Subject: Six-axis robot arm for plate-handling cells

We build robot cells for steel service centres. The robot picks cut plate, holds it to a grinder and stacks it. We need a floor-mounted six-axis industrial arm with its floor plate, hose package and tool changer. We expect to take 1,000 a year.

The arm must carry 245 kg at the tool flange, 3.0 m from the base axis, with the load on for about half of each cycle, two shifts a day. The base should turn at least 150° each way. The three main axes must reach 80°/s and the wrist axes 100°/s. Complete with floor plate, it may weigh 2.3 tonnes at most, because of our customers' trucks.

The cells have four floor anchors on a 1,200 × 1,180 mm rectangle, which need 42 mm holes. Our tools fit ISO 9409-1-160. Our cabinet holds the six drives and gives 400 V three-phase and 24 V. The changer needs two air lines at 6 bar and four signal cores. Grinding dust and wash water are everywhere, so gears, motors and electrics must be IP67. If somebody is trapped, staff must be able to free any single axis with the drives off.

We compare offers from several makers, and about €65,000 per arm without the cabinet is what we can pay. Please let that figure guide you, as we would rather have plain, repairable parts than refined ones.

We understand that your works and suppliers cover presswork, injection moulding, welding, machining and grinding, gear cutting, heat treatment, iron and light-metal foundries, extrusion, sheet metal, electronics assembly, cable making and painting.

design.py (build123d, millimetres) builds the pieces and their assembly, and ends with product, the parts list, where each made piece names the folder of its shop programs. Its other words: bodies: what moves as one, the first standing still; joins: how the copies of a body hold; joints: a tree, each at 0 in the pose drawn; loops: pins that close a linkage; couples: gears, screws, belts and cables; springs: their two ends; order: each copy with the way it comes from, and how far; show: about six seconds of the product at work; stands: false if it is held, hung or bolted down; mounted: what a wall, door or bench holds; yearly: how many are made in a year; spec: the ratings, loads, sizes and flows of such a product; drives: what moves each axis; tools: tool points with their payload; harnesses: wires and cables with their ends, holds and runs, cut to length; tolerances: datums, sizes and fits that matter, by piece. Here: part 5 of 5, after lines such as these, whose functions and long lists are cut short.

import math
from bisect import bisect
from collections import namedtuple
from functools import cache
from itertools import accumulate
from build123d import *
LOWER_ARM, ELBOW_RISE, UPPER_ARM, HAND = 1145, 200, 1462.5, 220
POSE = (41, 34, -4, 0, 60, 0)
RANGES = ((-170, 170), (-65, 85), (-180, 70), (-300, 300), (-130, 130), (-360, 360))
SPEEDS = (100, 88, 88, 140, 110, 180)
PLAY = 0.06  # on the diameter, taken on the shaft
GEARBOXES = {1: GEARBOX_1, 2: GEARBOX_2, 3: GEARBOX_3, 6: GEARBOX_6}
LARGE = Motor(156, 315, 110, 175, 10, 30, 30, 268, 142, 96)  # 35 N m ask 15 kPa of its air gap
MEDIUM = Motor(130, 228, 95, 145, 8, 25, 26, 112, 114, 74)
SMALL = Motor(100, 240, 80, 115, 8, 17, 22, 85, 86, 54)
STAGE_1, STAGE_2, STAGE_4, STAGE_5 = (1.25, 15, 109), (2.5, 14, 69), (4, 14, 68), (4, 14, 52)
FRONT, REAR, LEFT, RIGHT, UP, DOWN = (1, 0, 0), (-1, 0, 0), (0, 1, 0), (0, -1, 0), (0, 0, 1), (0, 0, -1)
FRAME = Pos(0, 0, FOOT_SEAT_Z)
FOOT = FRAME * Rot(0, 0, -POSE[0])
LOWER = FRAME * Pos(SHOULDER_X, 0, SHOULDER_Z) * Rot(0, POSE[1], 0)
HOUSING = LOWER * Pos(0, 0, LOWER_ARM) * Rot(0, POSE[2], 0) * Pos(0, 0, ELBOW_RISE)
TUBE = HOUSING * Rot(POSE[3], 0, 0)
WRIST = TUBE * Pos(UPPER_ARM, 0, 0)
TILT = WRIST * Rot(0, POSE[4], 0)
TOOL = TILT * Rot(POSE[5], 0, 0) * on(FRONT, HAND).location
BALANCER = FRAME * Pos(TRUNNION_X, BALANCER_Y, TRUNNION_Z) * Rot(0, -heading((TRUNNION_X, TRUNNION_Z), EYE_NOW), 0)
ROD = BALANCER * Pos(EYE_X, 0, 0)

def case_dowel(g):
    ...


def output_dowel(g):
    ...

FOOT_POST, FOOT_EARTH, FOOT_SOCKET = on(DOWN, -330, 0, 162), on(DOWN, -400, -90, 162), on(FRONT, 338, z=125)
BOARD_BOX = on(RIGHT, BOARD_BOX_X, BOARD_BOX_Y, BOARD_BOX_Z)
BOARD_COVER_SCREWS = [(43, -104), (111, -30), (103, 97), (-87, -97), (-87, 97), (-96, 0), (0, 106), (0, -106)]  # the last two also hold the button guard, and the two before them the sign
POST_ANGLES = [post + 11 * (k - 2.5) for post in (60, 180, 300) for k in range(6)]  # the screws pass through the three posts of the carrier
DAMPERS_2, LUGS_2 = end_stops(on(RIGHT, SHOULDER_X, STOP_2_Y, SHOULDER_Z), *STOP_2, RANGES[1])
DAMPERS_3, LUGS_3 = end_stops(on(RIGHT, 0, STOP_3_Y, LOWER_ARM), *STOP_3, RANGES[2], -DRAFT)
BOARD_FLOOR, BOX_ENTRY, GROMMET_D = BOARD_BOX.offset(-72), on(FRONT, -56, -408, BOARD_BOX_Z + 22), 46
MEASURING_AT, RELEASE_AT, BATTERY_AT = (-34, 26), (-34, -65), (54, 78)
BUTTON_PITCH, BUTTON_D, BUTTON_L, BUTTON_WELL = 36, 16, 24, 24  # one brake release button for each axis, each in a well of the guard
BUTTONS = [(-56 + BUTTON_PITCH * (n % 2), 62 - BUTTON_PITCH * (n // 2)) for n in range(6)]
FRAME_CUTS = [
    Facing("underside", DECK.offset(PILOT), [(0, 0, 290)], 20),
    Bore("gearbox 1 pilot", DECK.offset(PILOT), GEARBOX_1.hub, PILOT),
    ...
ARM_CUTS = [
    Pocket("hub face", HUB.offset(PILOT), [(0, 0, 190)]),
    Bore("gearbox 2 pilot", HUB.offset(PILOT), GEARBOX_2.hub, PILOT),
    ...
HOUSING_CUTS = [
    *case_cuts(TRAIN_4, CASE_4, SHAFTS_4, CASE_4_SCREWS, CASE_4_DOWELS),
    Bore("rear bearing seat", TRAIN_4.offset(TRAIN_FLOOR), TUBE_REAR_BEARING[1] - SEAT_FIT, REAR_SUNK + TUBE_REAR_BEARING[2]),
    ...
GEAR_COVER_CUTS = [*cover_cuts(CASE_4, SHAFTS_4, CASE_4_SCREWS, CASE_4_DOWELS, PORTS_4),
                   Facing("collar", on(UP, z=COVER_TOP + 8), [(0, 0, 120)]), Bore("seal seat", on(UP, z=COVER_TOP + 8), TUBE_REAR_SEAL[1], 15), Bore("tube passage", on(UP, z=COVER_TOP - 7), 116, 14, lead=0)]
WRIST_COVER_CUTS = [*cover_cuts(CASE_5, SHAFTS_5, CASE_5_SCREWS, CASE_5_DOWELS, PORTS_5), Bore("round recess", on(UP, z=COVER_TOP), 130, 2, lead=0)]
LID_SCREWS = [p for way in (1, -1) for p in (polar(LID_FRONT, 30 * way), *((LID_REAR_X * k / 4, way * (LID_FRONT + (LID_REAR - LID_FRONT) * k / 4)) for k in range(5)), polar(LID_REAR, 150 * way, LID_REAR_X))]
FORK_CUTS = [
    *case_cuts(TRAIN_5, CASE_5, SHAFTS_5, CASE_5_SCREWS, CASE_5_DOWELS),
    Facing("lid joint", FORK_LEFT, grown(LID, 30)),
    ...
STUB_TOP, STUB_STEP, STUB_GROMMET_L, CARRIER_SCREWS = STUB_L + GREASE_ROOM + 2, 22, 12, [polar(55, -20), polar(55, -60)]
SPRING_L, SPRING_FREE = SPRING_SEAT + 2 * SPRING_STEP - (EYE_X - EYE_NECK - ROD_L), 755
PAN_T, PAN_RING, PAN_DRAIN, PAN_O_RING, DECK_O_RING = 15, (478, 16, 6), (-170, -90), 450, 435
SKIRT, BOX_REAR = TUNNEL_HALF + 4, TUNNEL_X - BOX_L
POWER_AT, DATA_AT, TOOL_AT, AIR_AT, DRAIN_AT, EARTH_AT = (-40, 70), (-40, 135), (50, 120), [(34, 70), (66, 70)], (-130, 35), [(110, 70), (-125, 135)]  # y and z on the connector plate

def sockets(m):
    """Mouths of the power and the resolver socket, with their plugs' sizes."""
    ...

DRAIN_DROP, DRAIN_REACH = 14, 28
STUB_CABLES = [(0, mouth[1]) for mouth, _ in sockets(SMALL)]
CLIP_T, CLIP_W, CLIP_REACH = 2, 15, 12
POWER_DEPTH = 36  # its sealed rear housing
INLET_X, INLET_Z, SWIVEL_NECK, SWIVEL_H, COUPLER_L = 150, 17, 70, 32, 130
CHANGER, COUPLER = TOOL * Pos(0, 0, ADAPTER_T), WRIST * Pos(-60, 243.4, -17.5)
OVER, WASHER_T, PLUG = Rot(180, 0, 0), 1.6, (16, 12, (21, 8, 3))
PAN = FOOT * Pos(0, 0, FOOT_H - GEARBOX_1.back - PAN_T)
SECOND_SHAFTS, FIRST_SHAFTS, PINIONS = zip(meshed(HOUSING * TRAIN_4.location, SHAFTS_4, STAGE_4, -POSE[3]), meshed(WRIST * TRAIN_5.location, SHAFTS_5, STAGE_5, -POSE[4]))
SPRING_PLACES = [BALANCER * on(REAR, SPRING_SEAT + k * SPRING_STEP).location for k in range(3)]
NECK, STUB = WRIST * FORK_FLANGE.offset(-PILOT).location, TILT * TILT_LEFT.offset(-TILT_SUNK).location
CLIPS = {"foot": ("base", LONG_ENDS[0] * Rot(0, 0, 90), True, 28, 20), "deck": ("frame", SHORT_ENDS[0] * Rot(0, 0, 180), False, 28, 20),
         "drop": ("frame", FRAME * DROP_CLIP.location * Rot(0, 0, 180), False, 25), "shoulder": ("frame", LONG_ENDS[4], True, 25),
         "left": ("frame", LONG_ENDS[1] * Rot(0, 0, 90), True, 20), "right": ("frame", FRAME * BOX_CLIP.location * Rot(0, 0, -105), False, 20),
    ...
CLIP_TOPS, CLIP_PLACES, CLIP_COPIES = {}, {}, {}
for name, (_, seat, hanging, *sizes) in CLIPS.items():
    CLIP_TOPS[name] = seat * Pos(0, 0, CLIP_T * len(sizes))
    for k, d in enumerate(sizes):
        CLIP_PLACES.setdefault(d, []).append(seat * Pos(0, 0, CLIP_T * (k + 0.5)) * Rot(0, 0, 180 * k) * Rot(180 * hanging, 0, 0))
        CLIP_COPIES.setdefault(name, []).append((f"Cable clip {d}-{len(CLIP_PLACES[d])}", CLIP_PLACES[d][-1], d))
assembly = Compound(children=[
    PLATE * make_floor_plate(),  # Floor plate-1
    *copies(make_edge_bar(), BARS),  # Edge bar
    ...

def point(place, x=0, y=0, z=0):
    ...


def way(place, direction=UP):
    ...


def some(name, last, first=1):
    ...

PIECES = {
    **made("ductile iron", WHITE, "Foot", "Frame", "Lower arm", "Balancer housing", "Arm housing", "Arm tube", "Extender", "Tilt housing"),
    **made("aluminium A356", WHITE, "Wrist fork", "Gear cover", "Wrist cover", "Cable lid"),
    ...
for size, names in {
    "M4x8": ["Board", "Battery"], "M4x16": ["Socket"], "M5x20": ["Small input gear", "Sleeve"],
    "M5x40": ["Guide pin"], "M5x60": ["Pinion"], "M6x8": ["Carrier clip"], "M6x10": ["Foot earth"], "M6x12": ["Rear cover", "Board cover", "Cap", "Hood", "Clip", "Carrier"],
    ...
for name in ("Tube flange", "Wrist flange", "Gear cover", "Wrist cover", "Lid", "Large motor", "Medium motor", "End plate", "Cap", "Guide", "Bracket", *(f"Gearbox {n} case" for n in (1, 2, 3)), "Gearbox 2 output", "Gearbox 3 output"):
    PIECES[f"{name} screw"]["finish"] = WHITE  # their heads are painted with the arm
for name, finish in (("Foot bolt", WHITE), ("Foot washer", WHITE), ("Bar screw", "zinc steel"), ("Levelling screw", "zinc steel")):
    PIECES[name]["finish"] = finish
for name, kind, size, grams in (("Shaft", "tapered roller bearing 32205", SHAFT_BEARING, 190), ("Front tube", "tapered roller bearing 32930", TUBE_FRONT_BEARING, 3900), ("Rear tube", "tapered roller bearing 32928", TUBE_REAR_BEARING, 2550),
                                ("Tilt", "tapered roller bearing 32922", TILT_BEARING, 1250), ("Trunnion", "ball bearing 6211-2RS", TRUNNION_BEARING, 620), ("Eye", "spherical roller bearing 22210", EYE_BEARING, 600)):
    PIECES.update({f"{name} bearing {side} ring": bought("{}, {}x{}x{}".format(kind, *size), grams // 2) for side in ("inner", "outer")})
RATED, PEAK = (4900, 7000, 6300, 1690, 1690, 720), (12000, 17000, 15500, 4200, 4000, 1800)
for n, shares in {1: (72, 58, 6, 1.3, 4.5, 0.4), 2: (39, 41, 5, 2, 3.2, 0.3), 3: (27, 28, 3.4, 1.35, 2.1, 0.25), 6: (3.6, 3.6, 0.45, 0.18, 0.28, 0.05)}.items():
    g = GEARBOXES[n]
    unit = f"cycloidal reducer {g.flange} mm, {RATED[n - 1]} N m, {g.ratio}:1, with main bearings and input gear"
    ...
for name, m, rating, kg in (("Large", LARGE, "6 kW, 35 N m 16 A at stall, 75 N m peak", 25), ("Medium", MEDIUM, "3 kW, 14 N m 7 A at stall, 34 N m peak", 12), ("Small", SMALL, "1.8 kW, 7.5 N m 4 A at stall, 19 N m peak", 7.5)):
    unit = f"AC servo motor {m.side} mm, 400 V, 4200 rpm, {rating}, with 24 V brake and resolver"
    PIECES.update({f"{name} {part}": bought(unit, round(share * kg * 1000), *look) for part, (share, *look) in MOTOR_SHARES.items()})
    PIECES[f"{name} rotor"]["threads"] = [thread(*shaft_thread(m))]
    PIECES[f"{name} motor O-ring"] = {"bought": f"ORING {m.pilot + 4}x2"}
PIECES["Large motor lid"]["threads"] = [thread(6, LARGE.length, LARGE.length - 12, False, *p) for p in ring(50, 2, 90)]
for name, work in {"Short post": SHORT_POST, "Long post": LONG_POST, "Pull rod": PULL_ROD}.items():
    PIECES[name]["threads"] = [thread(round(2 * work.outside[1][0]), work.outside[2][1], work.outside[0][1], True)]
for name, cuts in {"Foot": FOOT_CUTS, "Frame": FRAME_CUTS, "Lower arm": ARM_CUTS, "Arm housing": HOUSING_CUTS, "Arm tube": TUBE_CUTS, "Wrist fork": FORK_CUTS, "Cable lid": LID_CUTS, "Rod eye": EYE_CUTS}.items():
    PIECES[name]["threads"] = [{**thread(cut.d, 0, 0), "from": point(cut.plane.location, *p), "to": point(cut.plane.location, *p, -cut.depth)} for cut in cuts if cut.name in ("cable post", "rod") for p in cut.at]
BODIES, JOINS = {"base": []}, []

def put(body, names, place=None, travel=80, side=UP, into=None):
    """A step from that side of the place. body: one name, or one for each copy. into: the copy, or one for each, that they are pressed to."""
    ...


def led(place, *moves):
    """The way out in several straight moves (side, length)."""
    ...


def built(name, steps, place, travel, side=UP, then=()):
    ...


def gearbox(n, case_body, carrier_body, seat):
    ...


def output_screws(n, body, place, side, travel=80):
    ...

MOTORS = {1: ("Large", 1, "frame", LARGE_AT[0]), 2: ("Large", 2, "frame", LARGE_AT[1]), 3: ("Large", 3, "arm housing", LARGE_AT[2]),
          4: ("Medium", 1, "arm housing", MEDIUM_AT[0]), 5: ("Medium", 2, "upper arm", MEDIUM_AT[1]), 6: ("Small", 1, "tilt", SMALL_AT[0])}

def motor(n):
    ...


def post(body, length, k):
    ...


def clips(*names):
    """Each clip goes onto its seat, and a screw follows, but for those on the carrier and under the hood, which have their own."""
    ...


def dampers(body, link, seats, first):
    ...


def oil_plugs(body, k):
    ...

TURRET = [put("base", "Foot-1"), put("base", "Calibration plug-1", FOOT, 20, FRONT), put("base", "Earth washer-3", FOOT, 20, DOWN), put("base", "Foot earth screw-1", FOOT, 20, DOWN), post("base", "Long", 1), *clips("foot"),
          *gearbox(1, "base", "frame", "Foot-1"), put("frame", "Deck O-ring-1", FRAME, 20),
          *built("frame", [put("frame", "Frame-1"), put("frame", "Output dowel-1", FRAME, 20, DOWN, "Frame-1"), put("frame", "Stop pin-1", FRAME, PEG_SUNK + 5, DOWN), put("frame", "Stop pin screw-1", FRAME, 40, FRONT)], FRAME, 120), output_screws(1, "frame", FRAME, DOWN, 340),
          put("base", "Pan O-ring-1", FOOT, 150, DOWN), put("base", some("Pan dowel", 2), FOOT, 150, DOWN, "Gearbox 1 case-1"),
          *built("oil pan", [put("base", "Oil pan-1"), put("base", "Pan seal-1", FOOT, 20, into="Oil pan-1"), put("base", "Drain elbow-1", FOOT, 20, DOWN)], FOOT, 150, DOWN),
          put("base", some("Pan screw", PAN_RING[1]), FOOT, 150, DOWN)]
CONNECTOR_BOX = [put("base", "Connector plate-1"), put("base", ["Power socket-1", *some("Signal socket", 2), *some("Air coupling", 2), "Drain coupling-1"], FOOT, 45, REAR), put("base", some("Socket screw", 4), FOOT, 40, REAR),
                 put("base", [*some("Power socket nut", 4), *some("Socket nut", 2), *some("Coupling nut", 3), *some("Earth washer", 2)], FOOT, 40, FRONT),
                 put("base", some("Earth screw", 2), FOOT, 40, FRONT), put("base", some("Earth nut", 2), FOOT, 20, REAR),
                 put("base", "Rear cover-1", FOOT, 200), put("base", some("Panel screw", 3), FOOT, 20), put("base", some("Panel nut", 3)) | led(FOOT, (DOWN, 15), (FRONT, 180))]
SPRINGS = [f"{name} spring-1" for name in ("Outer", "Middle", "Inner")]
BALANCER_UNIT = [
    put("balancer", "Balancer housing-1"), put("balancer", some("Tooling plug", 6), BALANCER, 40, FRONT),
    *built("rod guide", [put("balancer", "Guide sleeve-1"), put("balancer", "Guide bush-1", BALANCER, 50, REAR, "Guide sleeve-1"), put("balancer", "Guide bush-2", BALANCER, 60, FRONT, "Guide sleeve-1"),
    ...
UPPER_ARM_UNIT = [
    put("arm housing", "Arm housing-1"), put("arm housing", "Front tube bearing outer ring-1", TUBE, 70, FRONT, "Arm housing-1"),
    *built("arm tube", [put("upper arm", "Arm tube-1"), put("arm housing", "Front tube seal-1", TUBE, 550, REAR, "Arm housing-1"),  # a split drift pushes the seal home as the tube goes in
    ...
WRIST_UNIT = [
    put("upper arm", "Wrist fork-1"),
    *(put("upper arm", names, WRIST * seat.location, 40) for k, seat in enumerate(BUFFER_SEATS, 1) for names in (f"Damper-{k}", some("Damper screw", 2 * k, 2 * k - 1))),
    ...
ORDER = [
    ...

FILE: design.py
    *built("centre tube", [put("frame", "Centre tube-1"), put("frame", "Sleeve O-ring-1", FRAME, 240, DOWN)], FRAME, 250), put("frame", "Cable sleeve-1", FRAME, 250),
    put("frame", some("Sleeve screw", 4), FRAME, 30), oil_plugs("frame", 0), oil_plugs("frame", 1), *motor(1),
    *gearbox(2, "frame", "lower arm", "Frame-1"), *dampers("frame", FRAME, DAMPERS_2, 1),
    *built("lower arm", [put("lower arm", "Lower arm-1"), put("lower arm", some("Output dowel", 3, 2), LOWER, 20, LEFT, "Lower arm-1"), *dampers("lower arm", LOWER, DAMPERS_3, 3)], LOWER, 380, RIGHT),
    output_screws(2, "lower arm", LOWER, RIGHT, 260), *motor(2),
    post("frame", "Short", 1), *clips("deck", "drop"), put("frame", some("Bracket dowel", 2) + some("Diamond pin", 6, 5), FRAME, 20, REAR, "Frame-1"),
    *built("balancer", BALANCER_UNIT, FRAME, 12, REAR, ((-1, 0, -0.1), 700)), put("frame", some("Bracket screw", 4), FRAME, 60, REAR),
    put("lower arm", "Eye shaft-1", LOWER, 210, RIGHT), put("lower arm", some("Eye shaft screw", 4), LOWER, 100, RIGHT),
    *built("upper arm", UPPER_ARM_UNIT, HOUSING, 80, LEFT), output_screws(3, "lower arm", LOWER, RIGHT, 180),
    put("upper arm", "Diamond pin-3", TUBE, 20, FRONT, "Arm tube-1"), *built("wrist", WRIST_UNIT, WRIST, 40, FRONT),
    *(put("upper arm", some("Tube flange screw", last, last - 7)) | led(TUBE, (REAR, 68), (side, 200)) for last, side in ((8, DOWN), (16, UP))),
    post("frame", "Long", 2), post("frame", "Long", 5), post("lower arm", "Long", 3), post("lower arm", "Short", 2),
    *clips("shoulder", "left", "right", "hub", "head", "elbow", "side", "tail", "drum", "tube", "fork"),
    put("frame", [*some("Board spacer", 8), "Battery-1"], FRAME, 90, RIGHT), put("frame", ["Measurement board-1", "Brake release board-1"], FRAME, 90, RIGHT),
    put("frame", some("Board screw", 8) + some("Battery screw", 2), FRAME, 90, RIGHT),
    put("tilt", "Trunnion grommet-1", STUB, 70, into="Hollow trunnion-1"),
    put("upper arm", "Wrist grommet-1", WRIST, 120, FRONT, "Cable bridge-1"), put("frame", "Grommet-1", FRAME, 40, FRONT, "Frame-1"),  # they are laid round the harness once its plugs are through
    put("frame", "Cover gasket-1", FRAME, 20, RIGHT), put("frame", some("Cover washer", len(BOARD_COVER_SCREWS)), FRAME, 20, RIGHT),
    *built("button panel", [put("frame", "Board cover-1"), put("frame", some("Brake button", 6), FRAME, 35, RIGHT), put("frame", some("Button nut", 6), FRAME, 35, LEFT), *clips("cover")], FRAME, 35, RIGHT),
    put("frame", some("Board cover screw", len(BOARD_COVER_SCREWS) - 4), FRAME, 20, RIGHT), put("frame", "Warning sign-1", FRAME, 20, RIGHT), put("frame", some("Sign screw", 2), FRAME, 20, RIGHT),
    put("frame", "Button guard-1", FRAME, 20, RIGHT), put("frame", some("Guard screw", 2), FRAME, 30, RIGHT),
    put("upper arm", "Cable lid-1", WRIST, 40, LEFT), put("upper arm", some("Lid screw", len(LID_SCREWS)), WRIST, 40, LEFT), post("upper arm", "Short", 5), post("upper arm", "Short", 6), *clips("lid", "hood"),
    *built("adapter", [put("tool", "Changer adapter-1"), put("tool", "Tool dowel-2", TOOL, 20, into="Changer adapter-1")], TOOL, 30), put("tool", some("Adapter screw", 6), TOOL),
    put(["tool", "tilt"], ["Tool changer-1", "Swivel ring-1"], TOOL, 90), put("tool", some("Changer screw", 6), TOOL, 120),
    put("upper arm", "Cord coupler-1") | led(WRIST, (REAR, 60), (LEFT, 60)),
    put("upper arm", "Wrist hood-1", WRIST, 80, LEFT), put("upper arm", some("Hood screw", 2), WRIST, 20, LEFT),
    *built("connector box", CONNECTOR_BOX, FOOT, 30, then=(REAR, 80)), put("base", some("Rear cover screw", 3), FOOT, 20)]
JOINS += [["Cord coupler-1", CLIP_COPIES["hood"][0][0], "clamp"], ["Tube liner-1", "Arm tube-1", "snap"]]


# ---------------------------------------------------------------- Axes and drives

LINKS = ("base", "frame", "lower arm", "arm housing", "upper arm", "tilt", "tool")
AXES = ((FRAME, UP), (LOWER, LEFT), (HOUSING * Pos(0, 0, -ELBOW_RISE), LEFT), (TUBE, FRONT), (WRIST, LEFT), (TOOL, UP))


def hinge(name, parent, child, place, axis, **more):
    return {"name": name, "type": "hinge", "on": parent, "moves": child, "at": point(place), "axis": axis, **more}


JOINTS = [hinge(f"axis {k + 1}", *LINKS[k:k + 2], place, way(place, axis), range=[end - POSE[k] for end in RANGES[k]]) for k, (place, axis) in enumerate(AXES)]
JOINTS += [hinge(f"rotor {n}", body, f"rotor {n}", place, way(*AXES[n - 1])) for n, (_, _, body, place) in MOTORS.items()]
JOINTS += [hinge("balancer swing", "frame", "balancer", BALANCER, LEFT), {**hinge("balancer stroke", "balancer", "rod", ROD, way(ROD, FRONT)), "type": "slide"}]
COUPLES = [{"follows": f"rotor {n}", "drive": f"axis {n}", "ratio": -g.ratio if n == 3 else g.ratio, "between": [f"Input gear {n}-1", "Centre gear-1" if n == 1 else f"Gearbox {n} crank-1"], "unit": True} for n, g in GEARBOXES.items()]
for k, (n, last, wheel) in enumerate(((4, STAGE_4, "Roll wheel-1"), (5, STAGE_5, "Tilt wheel-1")), 1):
    chain = (f"axis {n}", f"second shaft {n}", f"first shaft {n}", f"rotor {n}")
    meshes = ([f"Second pinion shaft-{k}", wheel], [f"First pinion shaft-{k}", f"Second wheel-{k}"], [f"Motor pinion-{k}", f"First wheel-{k}"])
    JOINTS += [hinge(name, MOTORS[n][2], name, places[k - 1], way(*AXES[n - 1])) for name, places in zip(chain[1:], (SECOND_SHAFTS, FIRST_SHAFTS))]
    COUPLES += [{"follows": chain[j + 1], "drive": chain[j], "ratio": -stage[2] / stage[1], "between": meshes[j]} for j, stage in enumerate((last, STAGE_2, STAGE_1))]
DRIVES = [{"joint": f"axis {n}", "by": [f"{size} stator-{k}", f"{size} rotor-{k}"], "rated": RATED[n - 1], "peak": PEAK[n - 1], "speed": SPEEDS[n - 1], "brake": True} for n, (size, k, _, _) in MOTORS.items()]


def move(seconds, *angles):
    return {"move": {f"axis {k + 1}": angle - POSE[k] for k, angle in enumerate(angles)}, "seconds": seconds}

# ---------------------------------------------------------------- Wiring; the controller stands in a cabinet of its own
# Power socket: six 400 V drives in the cabinet, 16 A (45 A peak) to each of motors 1 to 3 on two 4x1 side by side, 7 A (18 A) to motors 4 and 5 on 4x1, 4 A (11 A) to motor 6 on 4x0.75.
# Signal socket 1: 24 V 0.3 A and RS-422 to the measurement board, which excites and reads the six resolvers and steps its own 5 V down; the 3.6 V battery keeps the turn counts.
#   Also 24 V 4 A from the cabinet's brake output (RELEASE) and for the buttons (MANUAL) to the brake release board; each brake is fed through its motor's resolver cable, on a pair with its own screen.
# Signal socket 2: 24 V 0.5 A to the tool changer, whose lock and tool-present switches return to inputs of the cabinet. Two hoses lock and free it with air at 6 bar.
#   Hoses and cores end at the coupler under the wrist hood; the wrist cord takes them over axis 5, always on the left of the fork, and the changer's swivel over axis 6.
# Earth: the foot, the connector plate and each motor cable have a core of their own to the earth rail of the power socket (terminals PE1 to PE11), whose contacts make first and break last; the plate earths the changer.
# The cabinet holds the fuses of all these rails. Stop buttons and door switches open two contactors there, in series with RELEASE and with the drives' supply.
#   The drives hold the arm on their stored charge for the 50 ms that the clamped brakes take to close.
#   MANUAL is live only while the cabinet's key switch stands on brake release, which also locks the drives out; each button then frees its own axis while it is held.
# Cables that pass axes 1 and 4 are of the torsion grade, lie loose and glide in acetal liners. The thickest, 4x1, bears 267 degrees a metre each way, and the changer's 2x0.25 bear 478.
#   Axis 1 twists all of them by 240 degrees a metre (0.71 m along the axis); axis 4 twists the arm's by 250 (1.2 m) and the changer's by 430 (0.7 m).
# Motor 6 has push-pull plugs: two fingers push them home and pull them off by their tails, through the trunnion's bore.
#   The trunnion's grommet seals and grips both cables. From the carrier's clip they cross axis 5 untwisted, in a greased loop 160 mm wide that rolls under the lid.

DATA_NETS, BRAKE_SUPPLY_NETS = ("+24V", "RXP", "TXP", "GND", "RXN", "TXN"), ("RELEASE", "MANUAL", "BRAKE0V", "BRAKE0V")
BRAKE_LINK_NETS, BRAKE_AMPS = (*(f"BRAKE{n}" for n in MOTORS), "BRAKE0V", "BRAKE0V"), (0.8, 0.8, 0.8, 0.5, 0.5, 0.4)
TOOL_NETS = ("TOOL24V", "TOOL0V", "LOCKED", "PRESENT")
BUTTON_NETS = [net for n in MOTORS for net in (f"KEY{n}", "BRAKE0V")]
MOTOR_LEADS = {"Large": (LARGE, "M23 8", "4x1", 16), "Medium": (MEDIUM, "M17 4", "4x1", 7), "Small": (SMALL, "M17 4", "4x0.75", 4)}
COLOURS, DUTY = ("white", "brown", "green", "yellow", "grey", "pink", "blue", "red"), 0.75  # the current that holds the full load, as a share of that at stall
PAIRED_COLOURS = COLOURS[::2] + COLOURS[1::2]  # DIN 47100 pairs: each winding and each brake has its lead and its return in one pair
POWER_PINS = {"M23 8": ["1237", "4568"], "M17 4": ["1234"]}  # U, V, W and earth of each cable


def signal_nets(n):
    return "EXC", f"SIN{n}", f"COS{n}", f"BRAKE{n}", "GND", f"SINR{n}", f"COSR{n}", "BRAKE0V"


def end(copy, by, place, at, out, **more):
    return {"on": copy, "by": by, "at": point(place, *at), "out": way(place, out), **more}


def clipped(k, *names):
    """Holds in the first (0) or the last (-1) clip on these seats."""
    return {name: {"by": copy, "at": point(place, d / 2 + CLIP_REACH, 0, (d + CLIP_T) / 2), "along": way(place, LEFT)} for name in names for copy, place, d in [CLIP_COPIES[name][k]]}


def tied(*run):
    return {"via": list(run), "cover": "ties"}


def via(place, *points):
    return [point(place, *p) for p in points]


def plate_earth(k, out):
    return end(f"Earth screw-{k}", "ring M6", FOOT, (BOX_REAR + 3 + WASHER_T, *EARTH_AT[k - 1]), out, row=way(FOOT, FRONT))


def panel(socket, by, at, deep=16):
    return end("Connector plate-1", by, FOOT, (BOX_REAR + deep, *at), FRONT, drawn=socket)


ARM_HARNESS = {
    "name": "Arm", "after": "Grommet-1",
    "ends": {"power": panel("Power socket-1", "heavy-duty 40", POWER_AT, POWER_DEPTH) | {"amps": 16}, "data": panel("Signal socket-1", "M23 12", DATA_AT) | {"keyed": "coded N"},
             **{name: {"board": "Measurement board-1", "ref": f"J{k}", "keyed": "by a label"} for k, name in enumerate(("serial", "main axes", "wrist axes"), 1)},
             "release": {"board": "Brake release board-1", "ref": "J1"},
             "earth": end("Foot earth screw-1", "ring M6", FOOT * FOOT_EARTH.location, (0, 0, WASHER_T), REAR, row=DOWN), "plate": plate_earth(2, DOWN)},
    "holds": {**clipped(0, "foot", "deck", "drop", "shoulder", "hub", "head", "elbow", "side", "tail", "cheek", "loop", "carrier"),
              **{f"trunnion {k}": {"by": "Trunnion grommet-1", "at": point(STUB, *p, STUB_STEP + STUB_GROMMET_L / 2), "along": way(STUB)} for k, p in enumerate(STUB_CABLES, 1)},
              "box": {"by": "Grommet-1", "at": point(FRAME * BOX_ENTRY.location, z=-12), "along": REAR}, "neck": {"by": "Wrist grommet-1", "at": point(NECK, z=1), "along": way(WRIST, FRONT)}},
    "runs": [tied("power", 262, "foot"), ["data", 315, "foot"], ["power", 200, "earth"], ["power", 140, "plate"], ["foot", 1070, *via(FOOT, (-130, -22, 30), (-20, -16, 75), (0, -14, 200)), "deck"],
             ["deck", 410, *via(FRAME, (16, 10, 850), (20, 80, 890), (30, 150, 850)), "motor 1"], ["drop", 380, *via(FRAME, (74, -22, 700), (60, 50, 755), (15, 115, 760)), "resolver 1"],
             ["deck", 535, *via(FRAME, (18, 10, 850), (40, 100, 895), (80, 280, 850)), "motor 2"], ["drop", 590, *via(FRAME, (80, -15, 690), (80, 80, 740), (80, 280, 760)), "resolver 2"],
             tied("deck", 390, *via(FRAME, (18, -8, 850), (42, -42, 880), (68, -70, 835)), "drop", 275, *via(FRAME, (80, -80, 530)), "shoulder"), tied("shoulder", 385, *via(FRAME, (72, -360, 580), (50, -405, 700)), "box"),
             ["box", 118, "serial"], ["box", 104, "main axes"], ["box", 106, "wrist axes"], ["box", 140, "release"],
             ["shoulder", 605, *via(FRAME, (100, -345, 570), (220, -385, 670), (330, -350, 755)), *via(LOWER, (30, -300, 10)), "hub"],
             tied("hub", 925, *via(LOWER, (80, -255, 450), (65, -280, 800)), "head"),
             ["head", 680, *via(LOWER, (30, -350, LOWER_ARM)), *via(HOUSING, (65, -390, -65), (120, -320, 45)), "elbow"],
             tied("elbow", 450, *via(HOUSING, (210, 20, 180), (230, 170, 128)), "side"), ["side", 280, *via(HOUSING, (228, 228, -150)), "motor 3"], ["side", 260, *via(HOUSING, (215, 228, -130)), "resolver 3"],
             tied("side", 450, *via(HOUSING, (210, 280, -185), (110, 308, -268)), "tail"), ["tail", 152, "motor 4"], ["tail", 165, "resolver 4"],
             {"via": ["tail", 1830, *via(HOUSING, (-200, 260, -240), (-350, 140, -120), (-365, 25, -25), (-280, -8, -10), (300, -10, -15)), "neck"], "cover": "grey braid"},
             ["neck", 150, "motor 5"], ["neck", 160, "resolver 5"],
             ["neck", 430, *via(WRIST, (-475, 55, 2), (-400, 125, 8), (-300, 145, 12)), "cheek"], ["cheek", 190, *via(WRIST, (-130, 152, 8), (-100, 156, -38)), "loop"],
             ["loop", 738, *via(WRIST, (-215, 160, -80), (-272, 160, -56), (-295, 161, 0), (-272, 162, 56), (-215, 164, 80), (-100, 164, 82), (0, 164, 85), (60, 164, 60), (85, 164, 0)), "carrier"],
             *(["carrier", length, *via(STUB, (58, 42, 76), (20, 30 + y, 70)), f"trunnion {k}", lead, plug]
               for k, (plug, length, lead, (_, y)) in enumerate(zip(("motor 6", "resolver 6"), (160, 175), (12, 24), STUB_CABLES), 1))],
    "wires": [["PE", f"power.PE{k}", f"{name}.1", "2.5 mm2 green-yellow flex"] for k, name in ((10, "earth"), (11, "plate"))],
    "cables": [{"kind": "6x0.25 screened torsion robot cable", "from": "data", "to": "serial", "cores": [[net, str(k), str(k), COLOURS[k - 1], 0.3] for k, net in enumerate(DATA_NETS, 1)]},
               {"kind": "4x0.75 torsion robot cable", "from": "data", "to": "release", "cores": [[net, str(k + 6), str(k), COLOURS[k - 1], amps] for k, (net, amps) in enumerate(zip(BRAKE_SUPPLY_NETS, (3.8, 0.8, 1.9, 1.9)), 1)]}]}
for n, (size, k, _, place) in MOTORS.items():
    m, plug, cores, amps = MOTOR_LEADS[size]
    for name, by, (mouth, _) in zip(("motor", "resolver"), (plug, "M12 8"), sockets(m)):
        ARM_HARNESS["ends"][f"{name} {n}"] = end(f"{size} motor case-{k}", by, place, mouth, FRONT, **{"exit": UP, "keyed": "angled, and coded otherwise than motor 2"} if n == 1 else {})
    for pins in POWER_PINS[plug]:
        lead = 1 + sum(cable["from"] == "power" for cable in ARM_HARNESS["cables"])
        phases = zip((f"U{n}", f"V{n}", f"W{n}", "PE"), (3 * lead - 2, 3 * lead - 1, 3 * lead, f"PE{lead}"), pins, ("brown", "black", "grey", "green-yellow"))
        ARM_HARNESS["cables"].append({"kind": f"{cores} screened torsion robot cable 600 V", "from": "power", "to": f"motor {n}",
                                      "cores": [[net, str(contact), pin, colour, DUTY * amps / len(POWER_PINS[plug]) * (net != "PE")] for net, contact, pin, colour in phases]})
    ARM_HARNESS["cables"].append({"kind": "8x0.25 screened torsion robot cable, twisted pairs, each screened", "from": "main axes" if n < 4 else "wrist axes", "to": f"resolver {n}",
                                  "cores": [[net, str((n - 1) % 3 * 4 + j % 4 + j // 4 * 12 + 1), str(j + 1), PAIRED_COLOURS[j], BRAKE_AMPS[n - 1] if j % 4 == 3 else 0.05] for j, net in enumerate(signal_nets(n))]})

HOSE_PACKAGE = {
    "name": "Hose package", "after": "Cord coupler-1",
    "ends": {**{f"air {k}": end(f"Air coupling-{k}", "fitting", FOOT, (BOX_REAR + 16, *at), FRONT) for k, at in enumerate(AIR_AT, 1)}, "signals": panel("Signal socket-2", "M23 12", TOOL_AT) | {"keyed": "coded S"},
             "earth": plate_earth(1, UP),
             **{name: end("Cord coupler-1", by, COUPLER, (-COUPLER_L, 0, z), REAR) for name, by, z in (("lock", "fitting", -8), ("free", "fitting", 8), ("switches", "lead", -22), ("bond", "screw", 22))}},
    "holds": {**clipped(-1, *(name for name in CLIPS if name not in ("drop", "shoulder", "tail", "cheek", "loop", "carrier", "hood"))),
              "window": {"at": point(TUBE, 550, 154, 27), "along": way(TUBE * Rot(0, 0, 10), FRONT)}},
    "runs": [["air 1", 310, "foot"], ["air 2", 315, "foot"], ["signals", 315, "foot"], ["earth", 335, "foot"], ["foot", 1055, *via(FOOT, (-140, 22, 32), (-30, 18, 72), (-6, 16, 200)), *via(FRAME, (5, 24, 400)), "deck"],
             tied("deck", 350, *via(FRAME, (-25, 48, 865), (-140, 47, 880)), "left"), tied("left", 720, *via(FRAME, (-400, -30, 880), (-440, -200, 880), (-380, -380, 860)), "right"),
             tied("right", 264, *via(FRAME, (-110, -468, 836)), "cover"), ["cover", 560, *via(FRAME, (240, -430, 770)), *via(LOWER, (-25, -320, 15)), "hub"], tied("hub", 925, *via(LOWER, (35, -255, 450), (20, -280, 800)), "head"),
             ["head", 622, *via(LOWER, (-18, -348, LOWER_ARM)), *via(HOUSING, (15, -368, -65), (70, -300, 38)), "elbow"], tied("elbow", 442, *via(HOUSING, (162, 25, 180), (182, 172, 128)), "side"),
             tied("side", 395, *via(HOUSING, (192, 200, -150), (178, 155, -275)), "drum"),
             ["drum", 1795, *via(HOUSING, (0, 125, -440), (-140, 90, -470), (-280, 50, -395), (-365, 22, -230), (-360, 12, -55), (-285, 12, -5), (300, 20, 5), (415, 90, 10)), "window"],
             {"via": ["window", 107, "tube", 282, "fork", 250, "lid"], "cover": "conduit 29"},
             *(["lid", length, name] for name, length in (("lock", 104), ("free", 104), ("switches", 110), ("bond", 105)))],
    "wires": [["PE", "earth.1", "bond.1", "4 mm2 green-yellow flex"]],
    "cables": [{"kind": "blue PU hose", "d": 10, "from": "air 1", "to": "lock"}, {"kind": "blue PU hose", "d": 10, "from": "air 2", "to": "free"},
               *({"kind": "2x0.25 torsion robot cable", "from": "signals", "to": "switches", "cores": [[net, str(k), str(k), COLOURS[k - first], 0.5] for k, net in enumerate(nets, first)]}
                 for first, nets in ((1, TOOL_NETS[:2]), (3, TOOL_NETS[2:])))]}

BOX = FRAME * BOARD_FLOOR.location
HARNESSES = [
    ARM_HARNESS, HOSE_PACKAGE,
    {"name": "Wrist cord", "after": "Cord coupler-1",
     "ends": {"hood": end("Cord coupler-1", "mould", COUPLER, (0, 0, 0), FRONT), "swivel": end("Swivel ring-1", "mould", CHANGER, (INLET_X, 0, INLET_Z), FRONT)},
     "runs": [{"via": ["hood", 620, *via(TILT, (40, 275, 60), (150, 350, 80), (255, 290, 20)), "swivel"], "cover": "spiral"}],
     "wires": [["PE", "hood.5", "swivel.5", "4 mm2 green-yellow flex"]],
     "cables": [*({"kind": "black PU hose", "d": 8, "from": "hood", "to": "swivel"} for _ in AIR_AT),
                {"kind": "4x0.25 torsion robot cable", "from": "hood", "to": "swivel", "cores": [[net, str(k), str(k), COLOURS[k - 1], 0.5] for k, net in enumerate(TOOL_NETS, 1)]}]},
    {"name": "Brake link", "after": "Grommet-1", "ends": {"buttons": {"board": "Brake release board-1", "ref": "J2"}, "motors": {"board": "Measurement board-1", "ref": "J4"}},
     "runs": [["buttons", 65, *via(BOX, (-41, -38, 48)), "motors"]], "wires": [[net, f"buttons.{k}", f"motors.{k}", f"AWG22 {COLOURS[k - 1]}", amps] for k, (net, amps) in enumerate(zip(BRAKE_LINK_NETS, (*BRAKE_AMPS, 1.9, 1.9)), 1)]},
    {"name": "Battery lead", "after": "Grommet-1", "ends": {"cell": end("Battery-1", "lead", BOX, (*BATTERY_AT, 18), UP), "board": {"board": "Measurement board-1", "ref": "J5"}},
     "runs": [["cell", 165, *via(BOX, (20, 40, 50)), "board"]], "wires": [["BAT", "cell.1", "board.1", "AWG24 red", 0.01], ["GND", "cell.2", "board.2", "AWG24 black", 0.01]]},
    {"name": "Button leads", "after": "Grommet-1",
     "ends": {"board": {"board": "Brake release board-1", "ref": "J3"}, **{f"button {n}": end(f"Brake button-{n}", "lead", FRAME * BOARD_BOX.location, (*p, WASHER_T + 3 - BUTTON_L), DOWN) for n, p in enumerate(BUTTONS, 1)}},
     "runs": [["board", length, f"button {n}"] for n, length in enumerate((220, 220, 185, 185, 150, 150), 1)],
     "wires": [[net, f"board.{k + 1}", f"button {k // 2 + 1}.{k % 2 + 1}", f"AWG26 {'black' if k % 2 else COLOURS[k // 2]}", 0.01] for k, net in enumerate(BUTTON_NETS)]},
    {"name": "Oil drain", "after": "Cord coupler-1",
     "ends": {"pan": end("Drain elbow-1", "fitting", PAN * Pos(*PAN_DRAIN), (-DRAIN_REACH, 0, -DRAIN_DROP), REAR), "panel": end("Drain coupling-1", "fitting", FOOT, (BOX_REAR + 16, *DRAIN_AT), FRONT)},
     "runs": [["pan", 415, "panel"]], "cables": [{"kind": "black PU hose", "d": 10, "from": "pan", "to": "panel"}]}]


def located(zone, *features):
    """These pin holes and pilots (point, diameter) lie within that zone; the reducers are ordered so."""
    return {"features": [{"at": [round(v, 2) for v in p], "d": d, "position": zone} for p, d in features]}


TOLERANCES = {name: located(zone, *((cut.plane.from_local_coords((*p, -cut.depth / 2)), cut.d) for cut in cuts if "dowel" in cut.name for p in cut.at))
              for name, cuts, zone in (("Frame", FRAME_CUTS, 0.1), ("Lower arm", ARM_CUTS, 0.12), ("Arm housing", HOUSING_CUTS, 0.08), ("Gear cover", GEAR_COVER_CUTS, 0.06),
                                       ("Wrist fork", FORK_CUTS, 0.08), ("Wrist cover", WRIST_COVER_CUTS, 0.06))}
for n, g in GEARBOXES.items():
    TOLERANCES[f"Gearbox {n} carrier"] = located(0.04, ((*output_dowel(g)[0], g.out - 5), 8), ((0, 0, g.out - 3), g.hub - PLAY))
    TOLERANCES[f"Gearbox {n} case"] = located(0.04, ((*case_dowel(g)[0], 5), 8), ((0, 0, -5), g.body - 2 * round(g.body / 5000, 2)))

product = {
    "name": "Six-axis industrial robot arm, 245 kg at 3.0 m",
    "yearly": 1000,
    "pieces": PIECES,
    "bodies": BODIES,
    "joins": JOINS,
    "joints": JOINTS,
    "couples": COUPLES,
    "loops": [{"between": ["rod", "lower arm"], "at": point(ROD), "axis": LEFT}],
    "springs": [{"copy": name, "from": ["balancer", point(place)], "to": ["rod", point(place, z=SPRING_L)]} for name, place in zip(SPRINGS, SPRING_PLACES)],
    "drives": DRIVES,
    "tools": [{"on": "Tool disc-1", "at": point(TOOL), "payload_kg": 245}],
    "harnesses": HARNESSES,
    "tolerances": TOLERANCES,
    "order": ORDER,
    "show": [move(0.7, 41, 12, -8, 0, 86, 0), move(1.8, -115, 10, 5, 0, 75, -40), move(0.7, -115, 30, 14, 0, 46, -70), move(1.0, -132, 36, 2, 45, 65, 0), move(1.0, -102, 28, 16, -45, 60, 70), move(1.7, *POSE)],
    "stands": False,
    "mounted": ["Floor plate-1"],
    # 1540 kg of arm; floor plate, changer and hoses are estimated at 370 kg
    # IP67: gear rooms, balancer, wrist, board box, motors and all plugs are sealed; the foot and the cable ways drain freely, and hold only jacketed cables
    "spec": {"grams": 1910000, "volts": 400, "ip": 67, "mates": [["Tool disc-1", "PCD 160"]], "loads": [{"joint": f"axis {n}", "newton_metres": RATED[n - 1]} for n in (4, 5, 6)]},
}
